**Visit note: five-pin 400 V industrial plug**

The customer hires out site machines and workshop tools. Their electricians fit and replace plugs on flexible cables, often on site. They need a straight, rewireable CEE cable plug: three phases, neutral and earth, 16 A, 400 V, 50 Hz, to IEC 60309-1 and -2. We expect 100,000 a year.

**Fixed by the socket**
- Shroud: at most 56.1 mm outside at its mouth, at least 48.8 mm inside, 37 mm deep.
- Guide key at the bottom (6 h), up to 6 mm wide, 60.1 mm over shroud and key.
- Four 5 mm pins and a 7 mm earth pin on a 26.5 mm circle, 72° apart, earth next to the key. Tips lie 1.2 mm behind the mouth, earth 0.2 mm.
- The socket's sprung lid must hold the plug in. It needs a face 89.3 mm behind the mouth and 35 mm above the axis.

**Needs**
- Cores of 1 to 2.5 mm², fitted with ordinary hand tools.
- Round cable of 8 to 17 mm, with nothing to cut or exchange. It must hold an 80 N pull.
- Once shut, it opens only with a tool.
- Pushing in, pulling out and the lid each load it with up to 150 N.
- At least 5.5 mm between bare metal of different poles.
- Terminals rise no more than 50 K at 16 A.
- IP44, outdoors, −25 to +40 °C.
- At most 145 mm long, 75 mm wide and 85 mm high, unwired, to suit their tool crates; at most 200 g.

**The maker**
A wiring-accessory firm with plastics and rubber moulding, a press shop, automatic lathes, die casting, plating and an assembly line. Outside suppliers cover fasteners, springs, printed goods, sintered parts and extrusions.

## Design

**What the socket leaves open**

The socket fixes the mating face and the place of the lid's catch. I choose how the plug opens, how it holds the pins and how it grips the cable.

The 150 N plugging load reaches the pins as about 30 N each if they share it. The structure behind them should still carry the whole 150 N. The lid's 150 N acts 35 mm above the axis, so it also bends whatever reaches up to it. Terminals must be open to a screwdriver during wiring and closed in afterwards.

**Where the plug opens**

I split it just behind the pin floor, 39.5 mm from the mouth. The front body keeps the pins and terminals. The housing slides back along the cable and leaves every terminal screw in the open.

A large screw thread could join the halves, but the lid's catch must finish exactly opposite the key. With a 2 mm pitch, 0.1 mm of scatter in seating turns the housing 18°, which swings a catch 35 mm high about 11 mm sideways. A bayonet has a fixed end to its turn, so I use one.

Two lugs on the front body's skirt, 7.9 and 13.1 mm wide, enter unequal channels. The housing therefore goes on one way only. A 28° turn carries the lugs into windows. Each takes about half of a 150 N pull. Beyond its ramp the narrower has 5.4 mm of flat width and 1.2 mm of overlap, so it bears 75/(5.4 × 1.2) = 12 MPa.

**Keeping it shut**

A tongue cut free in the skirt carries a tooth that springs into a slot in the collar. Its square face blocks the way back until a screwdriver presses it in. Only 0.6 mm separates the skirt from the housing's inner ring, while the tooth catches 1.2 mm deep. I thin the tongue behind the tooth so that it can move far enough. A second, short slot holds the tooth in the open position.

**Splash without a gasket**

A gasket would be one more loose piece to lose on site. IP44 asks for splash protection, so I use a labyrinth. A housing ring 7 mm deep stands between the skirt and an inner lip on the front body. It reaches 0.9 mm past the front edge of the latch's slots, so that neither opens straight onto the lip. Water entering a window must pass round the ring's end. The lip then meets a taper seat with 0.02 mm of radial interference as drawn. Moulding scatter is larger and may leave a gap, so this fit still needs a tolerance sum. The windows stop outside this ring.

**Pins and terminals**

Free-machining brass suits turned and tapped pins. The phase pin's 5 mm shank has 19.6 mm², so it carries 16/19.6 = 0.8 A/mm².

Each pin has a thicker head, 7.8 mm for phase and neutral and 8.8 mm for earth, with a 3 mm wire bore. An M3.5 screw with a flat dog point squeezes the core on a flat floor. At 0.8 N m the clamping force is about 0.8/(0.2 × 0.0035) = 1,140 N. On the thinner head's 2.4 mm of thread that is 1,140/(π × 3.5 × 2.4) = 43 MPa. Earth gets two screws and a deeper bore.

The shoulders rest on bosses in the front body, which take the pull of unplugging. A carrier behind the heads takes the push. One central 2.9 × 13 mm screw holds it to a blind post. The screw has about 8.7 mm of full thread in the post, so all 150 N gives 150/(π × 2.9 × 8.7) = 1.9 MPa. Slots in the carrier hold the terminal screws' heads and stop the pins turning. Small clearances let the pins find the socket's sleeves.

**One gland for 8 to 17 mm**

A single rubber bush could seal and grip. In a 30.6 mm bore, with a 17.2 mm hole, it must lose 27 % of its length to close on an 8 mm cable. For a 30 mm bush that is 8 mm. The same rubber would then carry the pull, and its grip fades as it relaxes. I separate the two jobs.

The seal is a chloroprene grommet with a thin funnel lip. Its 7 mm hole stretches 14 % on the thinnest cable and 143 % on the thickest. The collet's foot squeezes its 3 mm rim to 2.4 mm.

The grip is a PA6 collet with eight toothed fingers. The cap nut's cone closes them from 17.2 mm to about 6 mm. The jaws are 2.4 mm wide, so they would meet only at 2.4/tan 22.5° = 5.8 mm. Splines stop the collet from twisting the cable.

**The lid's catch**

A fin on the housing reaches 37.5 mm above the axis, with its rear face 89.3 mm from the mouth. I leave its middle open to avoid a thick lump of plastic. A 2.4 mm web round the opening ties the curved strut to the rear leg. The estimated bend at 150 N is 0.7 mm, still to be tested.

**Tools for 100,000 a year**

Moulding suits this volume and forms the bayonet, latch and threads without later machining.

- **Front body and housing:** flame-retardant PA6. Each mould has two side halves and a core from each end. The front body needs a slide for the latch, and the housing one for each bayonet window. The housing's halves part through the fin, and its inside widens toward both ends.
- **Carrier:** glass-filled, flame-retardant PA6. Its pockets and slots open forward, so it needs no slides.
- **Collet:** moulded with the fingers open and the teeth stepped so that they draw.
- **Cap nut:** a core unscrews from its thread. The grip grooves taper along the axis.
- **Seal:** compression moulded, with flash kept off both sealing faces.
- **Pins:** turned from bar, then cross-drilled and tapped.
- **Label:** polyester film, kiss-cut on its liner.

The six terminal screws and the carrier screw are bought.

**Order of assembly**

1. Start the terminal screws in the pins and put the pins through the floor, screws outward.
2. Fit the carrier over them and drive its screw.
3. Push the seal, then the collet, into the housing until the barbs snap. Run the nut on loosely.
4. Push the housing on and twist it until the latch springs out.
5. Stick on the label.

**Check against the brief**

- **Socket sizes:** met at the mouth; full entry is to be gauged in a socket. The shroud is 56.1 mm outside at its mouth band. It steps out to 57.2 mm from about 35 mm back, and a 0.6 mm round fills the bore's bottom corner. Its bore is 48.8 mm at the floor and widens forward. Both diameters are drawn on their limits, so the tolerances must run only below 56.1 mm and above 48.8 mm. The key is 5.6 mm wide. Pin and lid positions are as given.
- **Cores:** met. A flexible 2.5 mm² core can be about 2.4 mm across. A started screw leaves 2.5 mm free, and backing it out another 0.5 mm clears the whole 3 mm bore.
- **Cable range:** met at 8 mm, since the jaws close to about 6 mm. At 17 mm the open jaws and the nut's hole leave only 0.2 mm, so that end is to be tested with real cable. If it binds, both must be widened.
- **80 N cable pull:** to be tested. I estimate 150 N on an 8 mm cable with 3 N m on the nut.
- **Opens only with a tool:** to be tested. The tooth lies 1.4 mm below the surface, but its long locking face needs a slot 6.1 mm wide. Neither a fingertip nor a hard twist may free it; otherwise the tooth must sit deeper or the tongue be stiffened. The cap nut can be undone by hand, but that uncovers no terminal.
- **150 N loads:** to be tested. The sums above show low stress on the bayonet's bearing faces and the carrier screw's thread, but do not cover bending stress in the lugs, the carrier's plate or the fin. That must be calculated before release.
- **Distance between poles:** met. Earth and phase heads are 7.3 mm apart, or 7.1 mm with both displaced by 0.1 mm, against 5.5 mm.
- **50 K rise, IP44, outdoor use and −25 to +40 °C:** to be tested. UV-stabilised polyamide grades are still to be specified.
- **Size:** met at 131 × 65 × 73 mm with the nut run on loosely; the limit is 145 × 75 × 85 mm.
- **Mass:** met at 177 g of the 200 g allowed.
- **IEC 60309-1 and -2:** not shown until the type tests are done.
- **100,000 a year:** to be tested in production runs; the processes suit this number.

**Weak spots**

Undoing a 3 N m nut while holding the front body puts 3,000/30.8 = 97 N on the latch's locking face. The user should hold the housing. In a live socket, though, the socket itself holds the front body, and a crushed tooth would let the housing come off the terminals. A tooth only as long as the bayonet windows would lock on 3 mm², at 32 MPa. I run it along most of the skirt, which gives about 6.1 mm². Even the gland's design load of 4.5 N m then gives 4,500/(30.8 × 6.1) = 24 MPa on that face. The thinned tongue behind it has yet to be calculated, so the hazard stays open. The price is the wider slot, which lets a fingertip sink in further.

The sheath must pass the seal's lip, which lies 26 mm behind the carrier. The electrician strips 40 mm and pushes the cable forward so that the cores bow.

On an 8 mm cable the finger roots strain about 3 × 4.6 × 1.9/(2 × 27²) = 1.8 % as flat strips, and more as curved ones. They will take some set, which may stop a reused plug from taking a 17 mm cable. This stays open; thinner finger roots would lower the strain.

design.py (build123d, millimetres) builds the pieces and their assembly, and ends with product, the parts list, where each made piece names the folder of its shop programs. Its other words: bodies: what moves as one, the first standing still; joins: how the copies of a body hold; joints: a tree, each at 0 in the pose drawn; after: joints that move first; holds_by: the pair that keeps a setting, or hand, or load; stops: copies that meet at the end of a range; followers: pushed along until they touch; order: each copy with the way it comes from, and how far; show: about six seconds of the product at work; stands: false if it is held, hung or bolted down; comes_out: pulls right out; limbs: a latch, tab or flap that bends as part of its piece; yearly: how many are made in a year; spec: the ratings, loads, sizes and flows of such a product; turn: leaves its place by turning; tools: tool points with their payload.

FILE: design.py
"""Five-pin 16 A industrial plug, 3P + N + earth, 6 h, IP44.

Each piece but the terminal screw has the plug's axis as Z, pointing to the cable; Y is up and -X is the latch's side. Profiles are (radius, z).
"""
from math import asin, copysign, degrees, radians, sin, tan

from build123d import *


DRAFT = 0.6
PLAY, FIT = 0.3, 0.2

# Mating face to IEC 60309-2, 16 A, five poles
BAND_R, BAND_L = 56.1 / 2, 12
MOUTH_R, BORE_R, SHROUD_DEPTH = 25, 48.8 / 2, 37
PIN_CIRCLE_R, EARTH_ANGLE = 26.5 / 2, 270
PHASE_ANGLES = [EARTH_ANGLE - 72 * k for k in range(1, 5)]
PHASE_D, EARTH_D = 5, 7
PHASE_SETBACK, EARTH_SETBACK = 1.2, 0.2
KEY_W, KEY_R, KEY_WEB, KEY_END = 5.6, BAND_R + 4, 2.8, 2  # 60.1 over shroud and key

# Front body
SHROUD_R, STEP_R, STEP_Z = 27.1, 28.6, 35.2
FLANGE_R, FLANGE_Z, JOINT_Z = 32.3, 37.2, 39.5
NOSE_W, NOSE_R, NOSE_Z = 8.5, 35, 36.2
LABEL_ANGLE, LABEL_L, LABEL_T, LABEL_CORNER, LABEL_R, LABEL_Z = 63, 18, 0.1, 1.5, 26.8, 23
PANEL_Z, PANEL_ANGLES = 20, (-105, -75)
SKIRT_R, SKIRT_T, SKIRT_L, MOAT_Z = 30, 2, 8.1, JOINT_Z - 0.8
LIP_R, LIP_T, LIP_TIGHT = 26.4, 1.1, 0.02  # the splash lip ends in a taper seat
SEAT_Z, POST_Z, POST_D, PILOT_D = 46.5, 51, 6.4, 2.4  # pin seats and screw post

# Bayonet and latch; z from the joint, angles from the latch's side upward
TWIST, LUG_R, LUG_T, LUG_TIGHT = 28, 31.4, 2.9, 0.04  # the lugs draw the collar onto the flange
WINDOW_Z, WINDOW_L = 5, 3.3
WINDOWS = [(0, 23), (180, 28)]  # turn from the top, and width: unequal, so that the housing goes on one way only
LONG_SLOT, SHORT_SLOT, INDEX_ANGLE = (-30, 9), (22, 38), 30
TOOTH_R, TOOTH_W, TOOTH_RAMP = 31.4, 3.8, 3.2
LATCH_Z = 2.2  # the latch slots start here, so that the tooth locks on 6 mm2
TONGUE_ANGLE, PIVOT_ANGLE, SLIT, LATCH_SWING = 24, 21, 1.2, 6.2
PIVOT = Rot(0, 0, PIVOT_ANGLE) * Pos(SKIRT_T / 2 - SKIRT_R, 0)

# Housing; z from the joint
COLLAR_R, COLLAR_L, PAD_Z, PAD_H = 32.5, 9.3, 0.6, 0.3
COLLAR_BORE_R, COLLAR_DEPTH = SKIRT_R + FIT, WINDOW_Z + WINDOW_L
UPSTAND_R, UPSTAND_Z = LIP_R + 1, 1.3  # a dam between skirt and lip, and the tongue's stop
DOME_R, DOME_Z, DOME_ROUND, DOME_END = 29.3, 24.6, 9, (23.5, 27.8)
WALL, ROOM_END = 2.4, (22.3, 25.7)
WAIST_R, WAIST_Z, FLARE_R, FLARE_Z = 16.5, 43, 17.9, 50.7
RING_R, RING_Z, RING_END = 20, 52.3, 55.5
NECK_R, NECK_END, NECK_BORE_R = 17.5, 72, 15.3
THREAD_D, THREAD_PITCH, THREAD_Z, THREAD_TURNS = 37.5, 2, 61, 3
PLAIN_THREAD_Z = THREAD_Z + THREAD_TURNS * THREAD_PITCH - 1
CATCH_Z, CATCH_L, CATCH_W = 59.3, 3.3, 6
SHOULDER_R, SHOULDER_Z, SPIGOT_R, SPIGOT_H = 10.5, 47, 11.5, 1.5  # grooved seal seat
POINTER_Z, POINTER_L, POINTER_W = 12, 1.6, 2.2

# Raised opening signs on the latch's side; points are (z, y)
DASH_Z, DASH_L, DASH_W = (12.6, 15.5), 2.2, 0.4
DRIVER_SIGN = [(17.2, 0), (33.7, 0), (33.7, 1), (32, 0.8), (30.5, 1.3), (30.5, 0.45), (18.3, 0.45)]
PUSH_SIGN = [(34.3, 0), (39.3, 0), (39.3, 0.7), (37, 0.7), (37, 3.1)]
TURN_HEAD = [(20.6, 3.4), (20.4, 5.3), (18.2, 3), (20.8, 1.2), (20.7, 2.3)]
TURN_NECK = [[(23.3, 0.9), (22.3, 2.5), TURN_HEAD[0]], [TURN_HEAD[-1], (21.5, 1.8), (22, 0.9)]]
TURN_TAIL = [[(19, -5.4), (22.2, -3.9), (23.6, -0.9)], [(22.2, -0.9), (21.2, -2.3), (18.8, -2.9)]]

# Fin; points are (z, y)
FIN_TOP, FIN_BACK, FIN_W, FIN_T, EYE_TOP = 37.5, 49.8, 5, 1.7, 35
FIN_CURVE = [(22, 27.8), (40, 29.8), (45.5, FIN_TOP)]
EYE_CURVE = [(27, 24.3), (40, 27.4), (46.4, EYE_TOP)]
WEB_CURVE = [(34, 23.4), (40, 25.4), (46.7, 33)]
FIN_FLANK = (1, -0.23, 0.15)  # the flanks spread downward and to the rear
FIN_FOOT, SADDLE_H, WEB_W, WEB_ROUND = 12, 1, 2.4, 1

# Cap nut; z from its mouth
NUT_TRAVEL, NUT_L, NUT_R, NUT_END_R = 9.5, 26, 21, 18.5
NUT_AF, CORNER_R, HEX_Z, HEX_END = 41, 23.3, 8.4, 21
GROOVE_R, GROOVE_PITCH = 0.35, 1.55
NUT_THREAD_L, CONE_Z, CONE_END, CONE_R, CABLE_HOLE_R = 20.6, 16.7, 25, 14.8, 8.6
CORING_R, CORING_Z = 13.2, 22.8

# Cable seal and collet, for cables of 8 to 17 mm with 40 mm of sheath stripped; z from the foot of each
SEAL_R, SEAL_T, SEAL_SQUEEZE, SEAL_WALL, SEAL_L = 14.5, 3, 0.6, 1.4, 8
SEAL_HOLE_R, SEAL_LIP_Z = 3.5, 2
COLLET_Z = SHOULDER_Z + SEAL_T - SEAL_SQUEEZE
COLLET_STOP_Z = COLLET_Z - FIT  # a step in the neck limits the squeeze of the seal's rim
COLLET_R, COLLET_BASE, COLLET_L = NECK_BORE_R - FIT, 3.5, 34
FINGERS, FINGER_T, FINGER_TIP_R, FINGER_SWING = 8, 1.9, 12.1, 12
KNEE = (14.8, 30.6)  # where the nut's cone bears, over the jaw
ROOT_GAP, TIP_GAP, SPLINE_W = 2, 5.2, 1.6
JAW_R, JAW_MOUTH_R, JAW_W, JAW_Z, JAW_HEEL = 8.6, 9.8, 2.4, 31.2, 21
JAW_TEETH, JAW_PITCH, JAW_STEP = 3, 1.2, 0.4
BARB_R, BARB_W, BARB_END = 16.1, CATCH_W - 2 * PLAY, CATCH_Z + CATCH_L - COLLET_Z - 0.1

# Pillar terminals for 1 to 2.5 mm2; z from the pin's shoulder
PHASE_HEAD_D, EARTH_HEAD_D, HEAD_L, HEAD_CHAMFER = 7.8, 8.8, 14, 0.7
WIRE_D, PHASE_DEPTH, EARTH_DEPTH = 3, 10, 13
PHASE_SCREWS, EARTH_SCREWS = [9], [4.5, 10.9]
TIP_L, TIP_DROP, TIP_ROUND, EDGE = 1.4, 0.7, 2.5, 0.3
SCREW_D, SCREW_PITCH, SCREW_L, SCREW_HEAD_D, SCREW_HEAD_H = 3.5, 0.6, 6, 6, 2.4  # head to ISO 1207
SCREW_TRAVEL = 2.5  # from open to the bore's far side
DOG_D, DOG_L, ANVIL = 2.7, 0.9, WIRE_D / 2 + 0.1  # the screw's flat end presses the core on a flat floor

# Contact carrier; z from the joint
CARRIER_R, CARRIER_T, POCKET_WALL, POCKET_DRAFT, WELL_R = 23.5, 2, 1.8, 1, 3.4
WELL_HOLE_R, CARRIER_SCREW_L = 1.6, 13
POCKET_DEPTH = SEAT_Z + HEAD_L + FIT - JOINT_Z
POLES = [(EARTH_ANGLE, EARTH_D, EARTH_HEAD_D)] + [(angle, PHASE_D, PHASE_HEAD_D) for angle in PHASE_ANGLES]

ON_BASE = (Align.CENTER, Align.CENTER, Align.MIN)
SIDE = Plane((0, 0, 0), x_dir=(0, 0, 1), z_dir=(-1, 0, 0))


def turned(*profile):
    with BuildPart() as body:
        with BuildSketch(Plane.XZ):
            Polygon(*profile, align=None)
        revolve(axis=Axis.Z)
    return body.part


def sector(r0, r1, z0, z1, angles):
    """Part of a ring, between two angles from the latch's side upward."""
    with BuildPart() as body:
        with BuildSketch(Plane.XZ.rotated((0, 0, 180 - angles[1]))):
            Polygon((r0, z0), (r1, z0), (r1, z1), (r0, z1), align=None)
        revolve(axis=Axis.Z, revolution_arc=angles[1] - angles[0])
    return body.part


def pole(angle, z=0):
    """A place on the pin circle, with X pointing outward."""
    return Rot(0, 0, angle) * Pos(PIN_CIRCLE_R, 0, z)


def key():
    with BuildPart() as body:
        with BuildSketch():
            with Locations((0, KEY_W - KEY_R)):
                RectangleRounded(KEY_W, 2 * KEY_W, 2.2)
            Circle(SHROUD_R, mode=Mode.SUBTRACT)
        extrude(amount=BAND_L)
        with Locations([(side * (KEY_W + KEY_WEB) / 2, -KEY_R, BAND_L / 2) for side in (1, -1)]):
            Box(KEY_W, 3 * KEY_W, BAND_L - 2 * KEY_END, mode=Mode.SUBTRACT)
    return body.part


def lug_ends(window_w):
    """How far a lug's ends lie from its window's middle; it crosses the window in one twist."""
    return window_w / 2, 0.05 + LUG_R * sin(radians(TWIST) - asin(window_w / 2 / LUG_R))


def lug(window_w):
    lead, tail = lug_ends(window_w)
    with BuildPart() as body:
        with BuildSketch(Plane.XZ):
            with Locations((0, JOINT_Z + WINDOW_Z - LUG_TIGHT)):
                Polygon((-lead, 0.5), (2.5 - lead, 0), (-tail, 0), (-tail, LUG_T), (-lead, LUG_T), align=None)  # with a ramp
        extrude(amount=-FLANGE_R)
        Cylinder(LUG_R, POST_Z, align=ON_BASE, mode=Mode.INTERSECT)
        Cylinder(SKIRT_R - 0.5, POST_Z, align=ON_BASE, mode=Mode.SUBTRACT)
    return body.part


def tooth():
    """Square where it locks; ramped for twisting shut, for pushing on, and for pulling off from the shipping position."""
    root, front, back = SKIRT_R - 1, JOINT_Z + LATCH_Z - 0.8, JOINT_Z + SKIRT_L
    with BuildPart() as body:
        add(turned((root, front), (TOOTH_R, front + 1.7), (TOOTH_R, back - 0.6), (TOOTH_R - 0.6, back), (root, back)))
        with BuildSketch():
            Polygon((0.4 - TOOTH_R, 0), (0.6 - SKIRT_R, -TOOTH_RAMP), (-root, TOOTH_W), (-TOOTH_R, TOOTH_W), align=None)
        extrude(amount=POST_Z, mode=Mode.INTERSECT)
    return body.part


def tongue_relief():
    """The tongue tapers behind its tooth, so that it lies on the housing's upstand when it is pressed in."""
    with BuildPart() as body:
        add(sector(UPSTAND_R, SKIRT_R, JOINT_Z + SLIT / 2, JOINT_Z + COLLAR_L, (-PIVOT_ANGLE, LONG_SLOT[1])))
        with Locations(PIVOT * Rot(0, 0, LATCH_SWING) * PIVOT.inverse()):
            Cylinder(UPSTAND_R, POST_Z, align=ON_BASE, mode=Mode.INTERSECT)
    return body.part


def label_patch(margin, t):
    half_l, half_angle = LABEL_L / 2 + margin, LABEL_ANGLE / 2 + degrees(margin / LABEL_R)
    with BuildPart() as body:
        add(sector(LABEL_R, LABEL_R + t, -half_l, half_l, (90 - half_angle, 90 + half_angle)))
        fillet(body.edges().sort_by(SortBy.LENGTH)[:4], LABEL_CORNER + margin)
    return body.part


def make_front_body():
    skirt_end, skirt_in, lip_in = JOINT_Z + SKIRT_L, SKIRT_R - SKIRT_T, LIP_R - LIP_T
    steps = [(SHROUD_R, STEP_Z - 0.2), (STEP_R, STEP_Z), (STEP_R, FLANGE_Z - 0.1), (FLANGE_R, FLANGE_Z)]
    with BuildPart() as body:
        # Shroud, floor and stepped flange
        with BuildSketch(Plane.XZ) as profile:
            Polygon((0, SHROUD_DEPTH), (BORE_R, SHROUD_DEPTH), (MOUTH_R, 0.4), (MOUTH_R + 0.4, 0), (BAND_R - 0.3, 0), (BAND_R, 0.3),
                    (BAND_R, BAND_L), (SHROUD_R, BAND_L + 0.3), *steps, (FLANGE_R, JOINT_Z), (0, JOINT_Z), align=None)
            fillet([profile.vertices().sort_by_distance(corner)[0] for corner in (*steps, (BORE_R, SHROUD_DEPTH))], 0.6)
        revolve(axis=Axis.Z)
        add(key())
        with BuildSketch(Plane.XY.offset(NOSE_Z)):
            with Locations((0, -STEP_R)):
                Ellipse(NOSE_W / 2, NOSE_R - STEP_R)
            Circle(SHROUD_R, mode=Mode.SUBTRACT)
        extrude(amount=JOINT_Z - NOSE_Z)
        # Label recess on top, raised panel underneath
        with Locations((0, 0, LABEL_Z)):
            add(label_patch(0.5, 1), mode=Mode.SUBTRACT)
        add(sector(LABEL_R, SHROUD_R + PAD_H, PANEL_Z, STEP_Z, PANEL_ANGLES))
        # Skirt and splash lip: a labyrinth with no gasket
        add(turned((skirt_in, JOINT_Z), (SKIRT_R, JOINT_Z), (SKIRT_R - 0.1, skirt_end), (skirt_in + 0.1, skirt_end)))
        add(turned((lip_in - 0.1, JOINT_Z), (LIP_R + 0.1, JOINT_Z), (LIP_R, skirt_end - EDGE), (LIP_R - EDGE, skirt_end), (lip_in, skirt_end)))
        add(turned((LIP_R + 0.1, JOINT_Z), (skirt_in, JOINT_Z), (skirt_in - 0.3, MOAT_Z), (LIP_R + 0.2, MOAT_Z)), mode=Mode.SUBTRACT)
        for turn, window_w in WINDOWS:
            add(lug(window_w), rotation=(0, 0, turn))
        # Latch: two slits free a tongue of the skirt, which carries the tooth
        add(sector(skirt_in - 0.5, LUG_R, JOINT_Z, JOINT_Z + SLIT, (-TONGUE_ANGLE, LONG_SLOT[1])), mode=Mode.SUBTRACT)
        with Locations((-SKIRT_R, TOOTH_W + SLIT / 2, JOINT_Z)):
            Box(3 * SKIRT_T, SLIT, SKIRT_L, align=ON_BASE, mode=Mode.SUBTRACT)
        add(tooth())
        add(tongue_relief(), mode=Mode.SUBTRACT)
        # Pin seats and the post for the carrier screw
        for angle, pin_d, head_d in POLES:
            with Locations(pole(angle, SHROUD_DEPTH)):
                Cone(head_d / 2 + 0.2, head_d / 2, SEAT_Z - SHROUD_DEPTH, align=ON_BASE)
                Cone(pin_d / 2 + 0.1, pin_d / 2 + 0.2, SEAT_Z - SHROUD_DEPTH, align=ON_BASE, mode=Mode.SUBTRACT)
        with Locations((0, 0, JOINT_Z - 0.5)):
            Cone(POST_D / 2 + 0.15, POST_D / 2, POST_Z - JOINT_Z + 0.5, align=ON_BASE)
            fillet(body.edges(Select.NEW), 0.6)
            Cone(PILOT_D / 2 - 0.12, PILOT_D / 2, POST_Z - JOINT_Z + 0.5, align=ON_BASE, mode=Mode.SUBTRACT)
    return body.part


def housing_form():
    """Collar, dome, waist, stop ring and neck as one solid."""
    with BuildPart() as body:
        with BuildSketch(Plane.XZ) as profile:
            with BuildLine():
                dome = Polyline((0, 0), (COLLAR_R - 0.4, 0), (COLLAR_R, 0.4), (COLLAR_R, COLLAR_L), (DOME_R, COLLAR_L + 1.5),
                                (DOME_R - 0.2, DOME_Z), DOME_END)
                neck = Polyline((FLARE_R, FLARE_Z), (NECK_R, FLARE_Z + 0.1), (NECK_R, RING_Z - 0.2), (RING_R, RING_Z), (RING_R, RING_END),
                                (NECK_R, RING_END + 0.1), (NECK_R, NECK_END), (0, NECK_END), (0, 0))
                Spline(dome @ 1, (WAIST_R, WAIST_Z), tangents=[dome % 1, (0, 1)])
                TangentArc((WAIST_R, WAIST_Z), neck @ 0, tangent=(0, 1))
            make_face()
            fillet(profile.vertices().sort_by_distance((DOME_R, DOME_Z))[0], DOME_ROUND)
            fillet(profile.vertices().sort_by_distance((RING_R, RING_Z))[0], 0.5)
        revolve(axis=Axis.Z)
    return body.part


def fin():
    """The open fin that the socket's lid drops behind."""
    inner, foot = FIN_BACK - FIN_T, FIN_FOOT
    with BuildPart() as opening:
        with BuildSketch(SIDE) as eye:
            with BuildLine():
                arc = ThreePointArc(*EYE_CURVE)
                Polyline(arc @ 1, (inner, EYE_TOP), (inner, foot), (EYE_CURVE[0][0], foot), arc @ 0)
            make_face()
            fillet(eye.vertices().group_by(Axis.Y)[-1], 0.4)
        extrude(amount=RING_R, both=True, taper=-1)
        with Locations((0, SADDLE_H, 0)):
            add(housing_form(), mode=Mode.SUBTRACT)
    with BuildPart() as body:
        with BuildSketch(SIDE) as outline:
            with BuildLine():
                arc = ThreePointArc(*FIN_CURVE)
                Polyline(arc @ 1, (FIN_BACK, FIN_TOP), (FIN_BACK, foot), (FIN_CURVE[0][0], foot), arc @ 0)
            make_face()
            fillet(outline.vertices().group_by(Axis.Y)[-1], 0.9)
        extrude(amount=RING_R / 2, taper=1)
        split(bisect_by=Plane((-FIN_W / 2, FIN_TOP, inner), z_dir=FIN_FLANK))
        flank = body.faces().sort_by(SortBy.AREA)[-1]
        fillet(flank.edges(), 0.6)
        mirror(about=Plane.YZ)
        add(opening.part, mode=Mode.SUBTRACT)
        # Web round the eye: it stiffens the curved strut and ties it to the rear leg
        with BuildSketch(SIDE) as web:
            offset(eye.sketch_local, 0.5)
            with BuildLine():
                arc = ThreePointArc(*WEB_CURVE)
                Polyline(arc @ 1, (WEB_CURVE[-1][0], 0), (WEB_CURVE[0][0], 0), arc @ 0)
            make_face(mode=Mode.SUBTRACT)
            fillet([web.vertices().sort_by_distance(arc @ end)[0] for end in (0, 1)], WEB_ROUND)
        extrude(amount=WEB_W / 2, both=True, taper=5)
    return body.part


def signs():
    """Dashes, a screwdriver, and arrows for pushing and turning."""
    with BuildPart() as body:
        with BuildSketch(SIDE):
            Polygon(*DRIVER_SIGN, align=None)
            Polygon(*PUSH_SIGN, align=None)
            mirror(about=Plane.XZ)
            with Locations([(z, 0) for z in DASH_Z]):
                Rectangle(DASH_L, DASH_W)
            for (outer, inner), head in (TURN_NECK, TURN_HEAD[1:-1]), (TURN_TAIL, []):
                with BuildLine():
                    ThreePointArc(*outer)
                    Polyline(outer[-1], *head, inner[0])
                    ThreePointArc(*inner)
                    Line(inner[-1], outer[0])
                make_face()
        extrude(amount=COLLAR_R)
        with Locations((-PAD_H, 0, 0)):
            add(housing_form(), mode=Mode.INTERSECT)
    return body.part


def thread_turn():
    crest = THREAD_D / 2 - 0.05
    with BuildPart() as turn:
        with BuildLine():
            Helix(THREAD_PITCH, THREAD_PITCH, NECK_R)
        with BuildSketch(Plane.XZ):
            Polygon((NECK_R - 0.3, -0.75), (crest, -0.3), (crest, 0.3), (NECK_R - 0.3, 0.75), align=None)
        sweep(is_frenet=True)
    return turn.part


def housing_outside():
    with BuildPart() as body:
        add(housing_form())
        add(fin())
        fillet(body.edges(Select.NEW).sort_by(Axis.Y), 0.5)
        # Gland thread: it runs to the neck's end; the turns under the nut are drawn plain
        with Locations([(0, 0, THREAD_Z + k * THREAD_PITCH) for k in range(THREAD_TURNS)]):
            add(thread_turn())
        add(turned((0, PLAIN_THREAD_Z - 3), (THREAD_D / 2, PLAIN_THREAD_Z), (THREAD_D / 2, NECK_END - 0.8), (NECK_R + PLAY, NECK_END), (0, NECK_END)))
        # Pad round the latch slots, index rib and pointer
        add(sector(LUG_R, COLLAR_R + PAD_H, PAD_Z, COLLAR_L, (LONG_SLOT[0] + 0.5, SHORT_SLOT[1] - 0.6)))
        with Locations(Rot(0, 0, -INDEX_ANGLE) * Pos(-COLLAR_R - 0.1, 0, 1)):
            Cylinder(0.6, LATCH_Z - 1, align=ON_BASE)
        with BuildSketch(Plane.YZ.rotated((0, 0, -INDEX_ANGLE)).offset(-DOME_R)):
            Polygon((0, POINTER_Z), (POINTER_W / 2, POINTER_Z + POINTER_L), (-POINTER_W / 2, POINTER_Z + POINTER_L), align=None)
        extrude(amount=PAD_H, both=True)
        add(signs())
        # Bayonet windows
        for turn, window_w in WINDOWS:
            with Locations(Rot(0, 0, turn) * Pos(0, COLLAR_R, WINDOW_Z)):
                Box(window_w, COLLAR_R / 2, WINDOW_L, align=ON_BASE, mode=Mode.SUBTRACT)
        # Latch slots for the closed and the shipping position, wide enough for a screwdriver
        for slot in LONG_SLOT, SHORT_SLOT:
            low, high = (COLLAR_R * sin(radians(angle)) for angle in slot)
            with Locations((-COLLAR_R, (low + high) / 2, LATCH_Z)):
                Box(COLLAR_R, high - low, COLLAR_DEPTH - LATCH_Z, align=ON_BASE, mode=Mode.SUBTRACT)
        # These openings end short of the upstand
        Cylinder(SKIRT_R, COLLAR_DEPTH, align=ON_BASE)
        # Windows for the collet's barbs, outside the seal
        with Locations((0, 0, CATCH_Z)):
            Box(2 * RING_R, CATCH_W, CATCH_L, align=ON_BASE, mode=Mode.SUBTRACT)
    return body.part


def housing_room():
    with BuildPart() as body:
        # The wiring room and the neck's bore meet at the seal's shoulder
        with BuildSketch(Plane.XZ) as profile:
            with BuildLine():
                dome = Polyline((0, 0), (COLLAR_BORE_R + EDGE, 0), (COLLAR_BORE_R + 0.1, EDGE), (COLLAR_BORE_R, COLLAR_DEPTH),
                                (UPSTAND_R, COLLAR_DEPTH), (UPSTAND_R - 0.05, UPSTAND_Z), (LIP_R + FIT + 0.1, UPSTAND_Z),
                                (LIP_R - LIP_TIGHT, SKIRT_L - EDGE), (LIP_R - 0.2, DOME_Z - 1.4), ROOM_END)
                neck = Polyline((WAIST_R - WALL, WAIST_Z), (WAIST_R - WALL - 0.1, SHOULDER_Z - 0.6 * WALL), (SHOULDER_R + 0.1, SHOULDER_Z - 1),
                                (SHOULDER_R, SHOULDER_Z + SPIGOT_H), (SPIGOT_R - 0.1, SHOULDER_Z + SPIGOT_H), (SPIGOT_R, SHOULDER_Z),
                                (SEAL_R, SHOULDER_Z), (SEAL_R + 0.05, COLLET_STOP_Z), (NECK_BORE_R, COLLET_STOP_Z),
                                (NECK_BORE_R + 0.2, NECK_END - 1), (NECK_BORE_R + 0.7, NECK_END), (0, NECK_END), (0, 0))
                Spline(dome @ 1, neck @ 0, tangents=[dome % 1, neck % 0])
            make_face()
            fillet(profile.vertices().sort_by_distance((LIP_R, DOME_Z))[0], DOME_ROUND - WALL)
        revolve(axis=Axis.Z)
        # Channels by which the lugs reach their windows
        for turn, window_w in WINDOWS:
            lead, tail = (90 + TWIST - degrees(asin(end / SKIRT_R)) for end in lug_ends(window_w))
            add(sector(SKIRT_R, LUG_R + FIT, 0, WINDOW_Z, (lead - 1, tail + 1)), rotation=(0, 0, turn))
        # Lead-in for the latch's tooth; elsewhere the rim is square and stops a lug
        with BuildSketch(Plane.XZ.rotated((0, 0, 180 - SHORT_SLOT[1]))):
            Polygon((SKIRT_R, 0), (TOOTH_R, 0), (SKIRT_R, 2), align=None)
        revolve(axis=Axis.Z, revolution_arc=SHORT_SLOT[1] - SHORT_SLOT[0])
        # Splines that keep the collet from turning
        with BuildSketch(Plane.XY.offset(COLLET_STOP_Z)):
            with PolarLocations(SEAL_R + 0.1, FINGERS, 180 / FINGERS):
                Rectangle(WALL, SPLINE_W, align=(Align.MIN, Align.CENTER))
        extrude(amount=BARB_END, taper=DRAFT, mode=Mode.SUBTRACT)
    return body.part


def make_housing():
    with BuildPart() as body:
        add(housing_outside())
        add(housing_room(), mode=Mode.SUBTRACT)
    return body.part


def make_cap_nut():
    floor, sleeve = NUT_L - WALL, CONE_R + 1.3
    with BuildPart() as body:
        # Hexagon, drafted both ways from its parting line, round at the mouth and chamfered at the far end
        with BuildSketch(Plane.XY.offset(HEX_END)) as hexagon:
            RegularPolygon(NUT_AF / 2, 6, major_radius=False)
            fillet(hexagon.vertices(), 4)
        extrude(hexagon.sketch, amount=HEX_END, both=True, taper=DRAFT)
        add(turned((0, 0), (NUT_R - 0.5, 0), (NUT_R - 0.15, 0.3), (NUT_R, HEX_Z), (CORNER_R, HEX_Z + 3.2), (CORNER_R, HEX_END),
                   (NUT_END_R + 1, NUT_L - 0.6), (NUT_END_R, NUT_L), (0, NUT_L)), mode=Mode.INTERSECT)
        # Five grip grooves along each flat; they run out at the mouth so that they draw
        for flat in PolarLocations(NUT_AF / 2 + 0.1, 6, 30).locations:
            for lean in -DRAFT, 180 + DRAFT:
                with Locations(flat * Pos(0, 0, HEX_END) * Rot(0, lean, 0) * Pos(0, 0, -0.05)):
                    with GridLocations(0, GROOVE_PITCH, 1, 5):
                        Cone(GROOVE_R, GROOVE_R + 0.2, HEX_END + 1, align=ON_BASE, mode=Mode.SUBTRACT)
        # Thread, room for the neck, and the cone that closes the collet, cored from behind
        add(turned((0, 0), (THREAD_D / 2 + 0.2, 0), (THREAD_D / 2, 0.4), (THREAD_D / 2, NUT_THREAD_L), (NECK_R + PLAY, NUT_THREAD_L + 0.6),
                   (NECK_R, floor), (sleeve + 0.1, floor), (sleeve, CONE_Z), (CONE_R, CONE_Z),
                   (CABLE_HOLE_R, CONE_END), (CABLE_HOLE_R + 0.1, NUT_L - 0.4), (CABLE_HOLE_R + 0.5, NUT_L), (0, NUT_L)), mode=Mode.SUBTRACT)
        add(turned((CORING_R - 1.2, NUT_L), (CORING_R - 0.5, CORING_Z), (CORING_R + 0.5, CORING_Z), (CORING_R + 0.8, NUT_L)), mode=Mode.SUBTRACT)
    return body.part


def make_seal():
    """A grommet of 50 Shore A: the collet's foot squeezes its rim, and the cable stretches the lip of its funnel."""
    inner = SPIGOT_R + 0.1
    outer = inner + SEAL_WALL
    fold, brim = (inner - 0.5, SEAL_L - SEAL_WALL), (outer - 0.6, SEAL_L)
    with BuildPart() as body:
        with BuildSketch(Plane.XZ) as profile:
            Polygon((inner, 0), (SEAL_R, 0), (SEAL_R, SEAL_T), (outer, SEAL_T), brim, (SHOULDER_R, SEAL_L),
                    (SEAL_HOLE_R, SEAL_LIP_Z + 1.2), (SEAL_HOLE_R, SEAL_LIP_Z), fold, (inner, SEAL_T), align=None)
            fillet([profile.vertices().sort_by_distance(corner)[0] for corner in (fold, brim)], 0.6)
        revolve(axis=Axis.Z)
    return body.part


def collet_form():
    with BuildPart() as body:
        add(turned((0, 0), (COLLET_R, 0), (COLLET_R + 0.15, BARB_END), KNEE, (FINGER_TIP_R, COLLET_L), (0, COLLET_L)))
        fillet(body.edges().filter_by(GeomType.CIRCLE).sort_by(Axis.Z)[-2], 1.5)
    return body.part


def collet_bore():
    inner, nose = COLLET_R - FINGER_T, FINGER_TIP_R - 1.2
    return turned((0, 0), (inner, 0), (inner - 0.2, BARB_END), (inner - 0.4, KNEE[1] - 0.6), (nose, COLLET_L - 1), (nose, COLLET_L), (0, COLLET_L))


def jaw():
    """A rib inside a finger; its teeth face the pull on the sheath, and are stepped so that they draw."""
    crests = [(JAW_R + k * JAW_STEP, JAW_Z - k * JAW_PITCH) for k in reversed(range(JAW_TEETH))]
    teeth = [point for r, z in crests for point in ((r + JAW_STEP, z - JAW_PITCH), (r, z - JAW_PITCH))]
    back, heel_w = COLLET_R - FINGER_T, JAW_W - 2 * (COLLET_L - JAW_HEEL) * tan(radians(DRAFT))
    with BuildPart() as body:
        add(turned((back, JAW_HEEL), *teeth, crests[-1], (JAW_MOUTH_R, COLLET_L), (FINGER_TIP_R - 0.5, COLLET_L), (back + 0.5, KNEE[1])))
        with BuildSketch(Plane.YZ):
            Polygon((-heel_w / 2, JAW_HEEL), (heel_w / 2, JAW_HEEL), (JAW_W / 2, COLLET_L), (-JAW_W / 2, COLLET_L), align=None)
        extrude(amount=COLLET_R, mode=Mode.INTERSECT)
    return body.part


def keyways():
    with BuildPart() as body:
        # One under each slit, for the neck's splines
        with BuildSketch():
            with PolarLocations(SEAL_R - 0.1, FINGERS, 180 / FINGERS):
                Rectangle(WALL, SPLINE_W + PLAY, align=(Align.MIN, Align.CENTER))
        extrude(amount=COLLET_BASE + 1, taper=DRAFT)
    return body.part


def finger_slit():
    with BuildPart() as body:
        with BuildSketch(Plane.YZ) as outline:
            Polygon((0, COLLET_BASE), (ROOT_GAP / 2, COLLET_BASE), (TIP_GAP / 2, COLLET_L), (0, COLLET_L), align=None)
            mirror(about=Plane.YZ)
            fillet(outline.vertices().group_by(Axis.Y)[0], 0.8)
        extrude(amount=NECK_R)
    return body.part


def make_collet():
    with BuildPart() as body:
        # A ring with eight fingers; each has a toothed jaw under the nut's cone
        add(collet_form())
        add(collet_bore(), mode=Mode.SUBTRACT)
        with PolarLocations(0, FINGERS, 180 / FINGERS):
            add(finger_slit(), mode=Mode.SUBTRACT)
        with PolarLocations(0, FINGERS):
            add(jaw())
        add(keyways(), mode=Mode.SUBTRACT)
        # Barbs on two of the fingers
        with BuildSketch(Plane.XZ):
            Polygon((COLLET_R - 0.5, BARB_END - CATCH_L), (BARB_R, BARB_END - 1), (BARB_R, BARB_END), (COLLET_R - 0.5, BARB_END), align=None)
            mirror(about=Plane.YZ)
        extrude(amount=BARB_W / 2, both=True)
    return body.part


def make_pin(d, head_d, setback, depth, screws):
    tip = setback - SEAT_Z
    with BuildPart() as body:
        with BuildSketch(Plane.XZ):
            with BuildLine():
                nose = RadiusArc((d / 2 - TIP_DROP, tip), (d / 2, tip + TIP_L), -TIP_ROUND)
                Polyline(nose @ 1, (d / 2, 0), (head_d / 2, 0), (head_d / 2, HEAD_L - HEAD_CHAMFER), (head_d / 2 - HEAD_CHAMFER, HEAD_L),
                         (0, HEAD_L), (0, tip), nose @ 0)
            make_face()
        revolve(axis=Axis.Z)
        # Wire bore and flat-bottomed, tapped cross holes
        with Locations((0, 0, HEAD_L)):
            add(turned((0, 0), (WIRE_D / 2 + EDGE, 0), (WIRE_D / 2, -EDGE), (WIRE_D / 2, -depth), (0, -depth - 0.3 * WIRE_D)), mode=Mode.SUBTRACT)
        for hole_d, floor in (SCREW_D - SCREW_PITCH, -ANVIL), (SCREW_D, DOG_L - ANVIL):
            with BuildSketch(Plane.YZ.offset(floor)):
                with Locations([(0, z) for z in screws]):
                    Circle(hole_d / 2)
            extrude(amount=head_d, mode=Mode.SUBTRACT)
    return body.part


def make_phase_pin():
    return make_pin(PHASE_D, PHASE_HEAD_D, PHASE_SETBACK, PHASE_DEPTH, PHASE_SCREWS)


def make_earth_pin():
    return make_pin(EARTH_D, EARTH_HEAD_D, EARTH_SETBACK, EARTH_DEPTH, EARTH_SCREWS)


def make_carrier():
    back, well_floor = POCKET_DEPTH + CARRIER_T, POST_Z - JOINT_Z
    with BuildPart() as body:
        # A pocket round each terminal, open outward for its screw's head
        for grow, taper, mode in (POCKET_WALL, POCKET_DRAFT, Mode.ADD), (0, -POCKET_DRAFT, Mode.SUBTRACT):
            for angle, _, head_d in POLES:
                r = head_d / 2 + 0.1 + grow
                with Locations(pole(angle)):
                    Cone(r - POCKET_DEPTH * tan(radians(taper)), r, POCKET_DEPTH, align=ON_BASE, mode=mode)
                with BuildSketch(pole(angle, POCKET_DEPTH)):
                    Rectangle(PIN_CIRCLE_R + grow, SCREW_HEAD_D + PLAY + 2 * grow, align=(Align.MIN, Align.CENTER))
                extrude(amount=-POCKET_DEPTH, taper=taper, mode=mode)
        # Back plate, and the well for the carrier screw
        with BuildSketch(Plane.XZ) as profile:
            heel, mouth, seat = (WELL_R + 1.3, well_floor), (WELL_R + 0.2, back), (WELL_R, well_floor + CARRIER_T)
            Polygon((WELL_HOLE_R, well_floor), heel, (WELL_R + 1.5, POCKET_DEPTH), (FLANGE_R, POCKET_DEPTH), (FLANGE_R, back),
                    mouth, seat, (WELL_HOLE_R, well_floor + CARRIER_T), align=None)
            for corner, radius in (heel, 1.5), (mouth, CARRIER_T), (seat, 0.6):
                fillet(profile.vertices().sort_by_distance(corner)[0], radius)
        revolve(axis=Axis.Z)
        # Rounds on both sides of each wall where it meets the plate
        roots = body.edges().filter_by_position(Axis.Z, POCKET_DEPTH - FIT, POCKET_DEPTH + FIT)
        fillet(roots.sort_by(SortBy.LENGTH)[:-1], POCKET_WALL / 2)
        # The pockets end short of the floor, so that the screw clamps the well on its post
        with Locations((0, 0, PLAY)):
            Cone(CARRIER_R - back * tan(radians(POCKET_DRAFT)), CARRIER_R, back - PLAY, align=ON_BASE, mode=Mode.INTERSECT)
        # Funnels for the cores
        with Locations([pole(angle, POCKET_DEPTH) for angle, _, _ in POLES]):
            Cone(WIRE_D / 2 + 0.4, WIRE_D / 2 + 1.5, CARRIER_T, align=ON_BASE, mode=Mode.SUBTRACT)
    return body.part


def make_label():
    return label_patch(0, LABEL_T)


def make_terminal_screw():
    r, dog_end = SCREW_D / 2, DOG_L - SCREW_L
    with BuildPart() as body:
        add(turned((0, -SCREW_L), (DOG_D / 2, -SCREW_L), (DOG_D / 2, dog_end - 0.1), (r, dog_end), (r, 0),
                   (SCREW_HEAD_D / 2, 0), (SCREW_HEAD_D / 2, SCREW_HEAD_H), (0, SCREW_HEAD_H)))
        ends = body.edges().sort_by(Axis.Z)
        fillet([ends[0], ends[-1]], EDGE)
        with Locations((0, 0, SCREW_HEAD_H)):
            Box(SCREW_HEAD_D, 1, 2, mode=Mode.SUBTRACT)
    return body.part


def make_carrier_screw():
    tip = -CARRIER_SCREW_L
    return turned((0, tip), (0.3, tip), (1.45, tip + 2.3), (1.45, 0), (2.75, 0), (2.75, 1.4), (1.8, 2.4), (0, 2.4))


PLUG = Pos(0, 0, NOSE_R) * Plane.YZ.location
REAR = PLUG * Pos(0, 0, JOINT_Z)
TERMINALS = [(angle, z) for angle in PHASE_ANGLES for z in PHASE_SCREWS] + [(EARTH_ANGLE, z) for z in EARTH_SCREWS]
SCREW_PLACES = [PLUG * pole(angle, SEAT_Z + z) * Pos(SCREW_TRAVEL - WIRE_D / 2 + SCREW_L, 0, 0) * Rot(0, 90, 0) for angle, z in TERMINALS]

if __name__ == "__main__":
    phase_pin, terminal_screw = make_phase_pin(), make_terminal_screw()
    assembly = Compound(children=[
        PLUG * make_front_body(),  # Front body-1
        PLUG * Pos(0, 0, LABEL_Z) * make_label(),  # Label-1
        *[PLUG * pole(angle, SEAT_Z) * phase_pin for angle in PHASE_ANGLES],  # Phase pin
        PLUG * pole(EARTH_ANGLE, SEAT_Z) * make_earth_pin(),  # Earth pin-1
        *[place * terminal_screw for place in SCREW_PLACES],  # Terminal screw
        REAR * make_carrier(),  # Contact carrier-1
        PLUG * Pos(0, 0, POST_Z + CARRIER_T) * make_carrier_screw(),  # Carrier screw-1
        REAR * make_housing(),  # Housing-1
        REAR * Pos(0, 0, SHOULDER_Z) * make_seal(),  # Cable seal-1
        REAR * Pos(0, 0, COLLET_Z) * make_collet(),  # Collet-1
        REAR * Pos(0, 0, RING_END + NUT_TRAVEL) * make_cap_nut(),  # Cap nut-1
    ])

CENTRE, BACK, PULL_OFF = [0, 0, NOSE_R], [1, 0, 0], 40
NUT_TURN, SCREW_TURN = -360 * NUT_TRAVEL / THREAD_PITCH, -360 * SCREW_TRAVEL / SCREW_PITCH
NUT_OFF = 360 * (NECK_END - RING_END - NUT_TRAVEL) / THREAD_PITCH
SCREW_OFF = 360 * ((EARTH_HEAD_D + WIRE_D) / 2 - SCREW_TRAVEL) / SCREW_PITCH
UNLOCKED = {"latch": LATCH_SWING, "bayonet.turn": TWIST}
SCREWS = {n: Plane(place) for n, place in enumerate(SCREW_PLACES, 1)}
CONTACTS = {**{f"Phase pin-{n}": [n] for n in range(1, 5)}, "Earth pin-1": [5, 6]}
TONGUE_PIVOT = PLUG * PIVOT * Pos(0, 0, JOINT_Z + WINDOW_Z)


def finger(n):
    """Finger n of the collet bends inward about its root."""
    root = Rot(0, 0, (n - 1) * 360 / FINGERS) * Pos(COLLET_R - FINGER_T / 2, 0, COLLET_BASE)
    slit = (COLLET_R - FINGER_T) * sin(radians(180 / FINGERS))
    xs, ys = (sorted((copysign(slit, v), copysign(NECK_R, v))) if abs(v) > slit else (-slit, slit) for v in (root.position.X, root.position.Y))
    at = Plane(REAR * Pos(0, 0, COLLET_Z) * root)
    return {"name": f"finger {n}", "of": "Collet-1", "at": list(at.origin), "axis": list(-at.y_dir), "range": [0, FINGER_SWING],
            "box": [[xs[0], ys[0], COLLET_BASE + EDGE], [xs[1], ys[1], COLLET_L + 1]]}


product = {
    "name": "Five-pin CEE industrial plug, 16 A, 400 V, IP44",
    "yearly": 100000,
    "pieces": {
        "Front body": {"folder": "front_body", "material": "PA6 V0", "finish": "#b23a38 plastic"},
        "Housing": {"folder": "housing", "material": "PA6 V0", "finish": "#dcdce0 plastic",
                    "threads": [{"male": True, "d": THREAD_D, "pitch": THREAD_PITCH, "from": [0, 0, THREAD_Z], "to": [0, 0, NECK_END]}]},
        "Cap nut": {"folder": "cap_nut", "material": "PA6", "finish": "#dcdce0 plastic",
                    "threads": [{"male": False, "d": THREAD_D, "pitch": THREAD_PITCH, "from": [0, 0, 0], "to": [0, 0, NUT_THREAD_L]}]},
        "Contact carrier": {"folder": "carrier", "material": "PA6-GF30 V0", "finish": "#e8e6de plastic"},
        "Collet": {"folder": "collet", "material": "PA6", "finish": "black plastic"},
        "Cable seal": {"folder": "seal", "material": "rubber CR", "finish": "black rubber"},
        "Phase pin": {"folder": "phase_pin", "material": "brass C360", "finish": "brass"},
        "Earth pin": {"folder": "earth_pin", "material": "brass C360", "finish": "brass"},
        "Label": {"folder": "label", "material": "polyester film", "finish": "white plastic"},
        "Terminal screw": {"bought": f"terminal screw M{SCREW_D}x{SCREW_L}, slotted cheese head, rounded flat dog point", "material": "steel", "finish": "zinc steel",
                           "threads": [{"male": True, "d": SCREW_D, "pitch": SCREW_PITCH, "from": [0, 0, 0], "to": [0, 0, DOG_L - SCREW_L]}]},
        "Carrier screw": {"bought": f"TAPPING 2.9x{CARRIER_SCREW_L}"},
    },
    "bodies": {"front": ["Front body-1"], "rear": ["Housing-1", "Cable seal-1", "Collet-1"], "nut": ["Cap nut-1"],
               **{f"screw {n}": [f"Terminal screw-{n}"] for n in SCREWS}},
    "joins": [["Label-1", "Front body-1", "glue"], ["Collet-1", "Housing-1", "snap"]],  # the collet can slide on to its stop
    "limbs": [{"name": "latch", "of": "Front body-1", "at": list(TONGUE_PIVOT.position), "axis": [-1, 0, 0], "range": [0, LATCH_SWING],
               "box": [[-FLANGE_R, -SKIRT_R * sin(radians(TONGUE_ANGLE)), JOINT_Z + SLIT / 2], [-LIP_R - FIT, TOOTH_W + SLIT / 2, JOINT_Z + COLLAR_L]]},
              *[finger(n) for n in range(1, FINGERS + 1)]],
    "joints": [
        {"name": "bayonet", "type": "turn-slide", "on": "front", "moves": "rear", "at": CENTRE, "axis": BACK,
         "range": {"turn": [0, TWIST], "slide": [0, PULL_OFF]}, "comes_out": True,
         "after": UNLOCKED,  # the turn needs only the latch; the slide needs both
         "holds_by": ["Front body-1", "Housing-1"]},  # the latch's tooth catches at the end of the long slot
        {"name": "gland", "type": "screw", "on": "rear", "moves": "nut", "at": CENTRE, "axis": BACK, "pitch": THREAD_PITCH,
         "range": [NUT_TURN, NUT_OFF], "comes_out": True},
        *[{"name": f"terminal {n}", "type": "screw", "on": "front", "moves": f"screw {n}", "at": list(at.origin), "axis": list(at.z_dir),
           "pitch": SCREW_PITCH, "range": [SCREW_TURN, SCREW_OFF], "comes_out": True,
           "after": {**UNLOCKED, "bayonet.slide": PULL_OFF}} for n, at in SCREWS.items()],
    ],
    "stops": [{"joint": "bayonet.turn", "at": 0, "between": ["Housing-1", "Front body-1"]},
              {"joint": "bayonet.turn", "at": TWIST, "between": ["Housing-1", "Front body-1"]},
              {"joint": "gland", "at": NUT_TURN, "between": ["Cap nut-1", "Housing-1"]}],  # a cable stops the nut sooner
    "followers": [{"joint": f"finger {n}", "between": [f"finger {n}", "Cap nut-1"], "toward": -1} for n in range(1, FINGERS + 1)],
    "order": [
        {"put": ["Front body-1"]},
        *[step for pin, screws in CONTACTS.items() for step in (
            {"group": f"contact {screws[0]}", "steps": [
                {"put": [pin]}, *[{"put": [f"Terminal screw-{n}"], "from": list(SCREWS[n].z_dir), "travel": 10} for n in screws]]},
            {"put": [f"@contact {screws[0]}"], "from": BACK, "travel": 65})],
        {"put": ["Contact carrier-1"], "from": BACK, "travel": 30},
        {"put": ["Carrier screw-1"], "from": BACK, "travel": 30},
        {"group": "rear", "steps": [
            {"put": ["Housing-1"]},
            {"put": ["Cable seal-1"], "from": BACK, "travel": 30},
            {"put": ["Collet-1"], "from": BACK, "travel": 40},
            {"put": ["Cap nut-1"], "from": BACK, "travel": 25}]},
        {"put": ["@rear"], "turn": {"at": CENTRE, "axis": BACK, "angle": TWIST}, "from": BACK, "travel": 35},  # the latch springs in twice on the way
        {"put": ["Label-1"], "from": [0, 0, 1], "travel": 20},
    ],
    "show": [{"move": {"latch": LATCH_SWING}, "seconds": 0.4}, {"move": {"bayonet.turn": TWIST}, "seconds": 0.6},
             {"move": {"bayonet.slide": PULL_OFF}, "seconds": 0.8}, {"move": {f"terminal {n}": SCREW_TURN for n in SCREWS}, "seconds": 1.2},
             {"move": {"bayonet.slide": 0}, "seconds": 0.8}, {"move": {"bayonet.turn": 0}, "seconds": 0.6}, {"move": {"latch": 0}, "seconds": 0.2},
             {"move": {"gland": NUT_TURN}, "seconds": 1.6}],
    "stands": False,
    "spec": {"mates": [["Front body-1", "CEE 16 5 plug"]],
             "swap": {"pull": BACK, "grip": "Housing-1", "live": True, "tools": False},
             "volts": 400, "amps": 16, "hz": 50, "ka": 10,  # the fault current is that behind a 16 A fuse
             "bil_kv": 4, "watts_lost": 1, "cooling": "AN", "ip": "IP44", "grams": 177, "size": [131, 65, 73],
             "loads": [{"on": "Housing-1", "newtons": 150, "way": BACK}, {"on": "Earth pin-1", "newtons": 50, "way": BACK},
                       {"on": "Housing-1", "newtons": 150, "way": [-1, 0, 0], "at": [JOINT_Z + FIN_BACK, 0, NOSE_R + EYE_TOP]},
                       {"joint": "gland", "newton_metres": 4.5}, {"joint": "terminal 1", "newton_metres": 0.8}]},
}
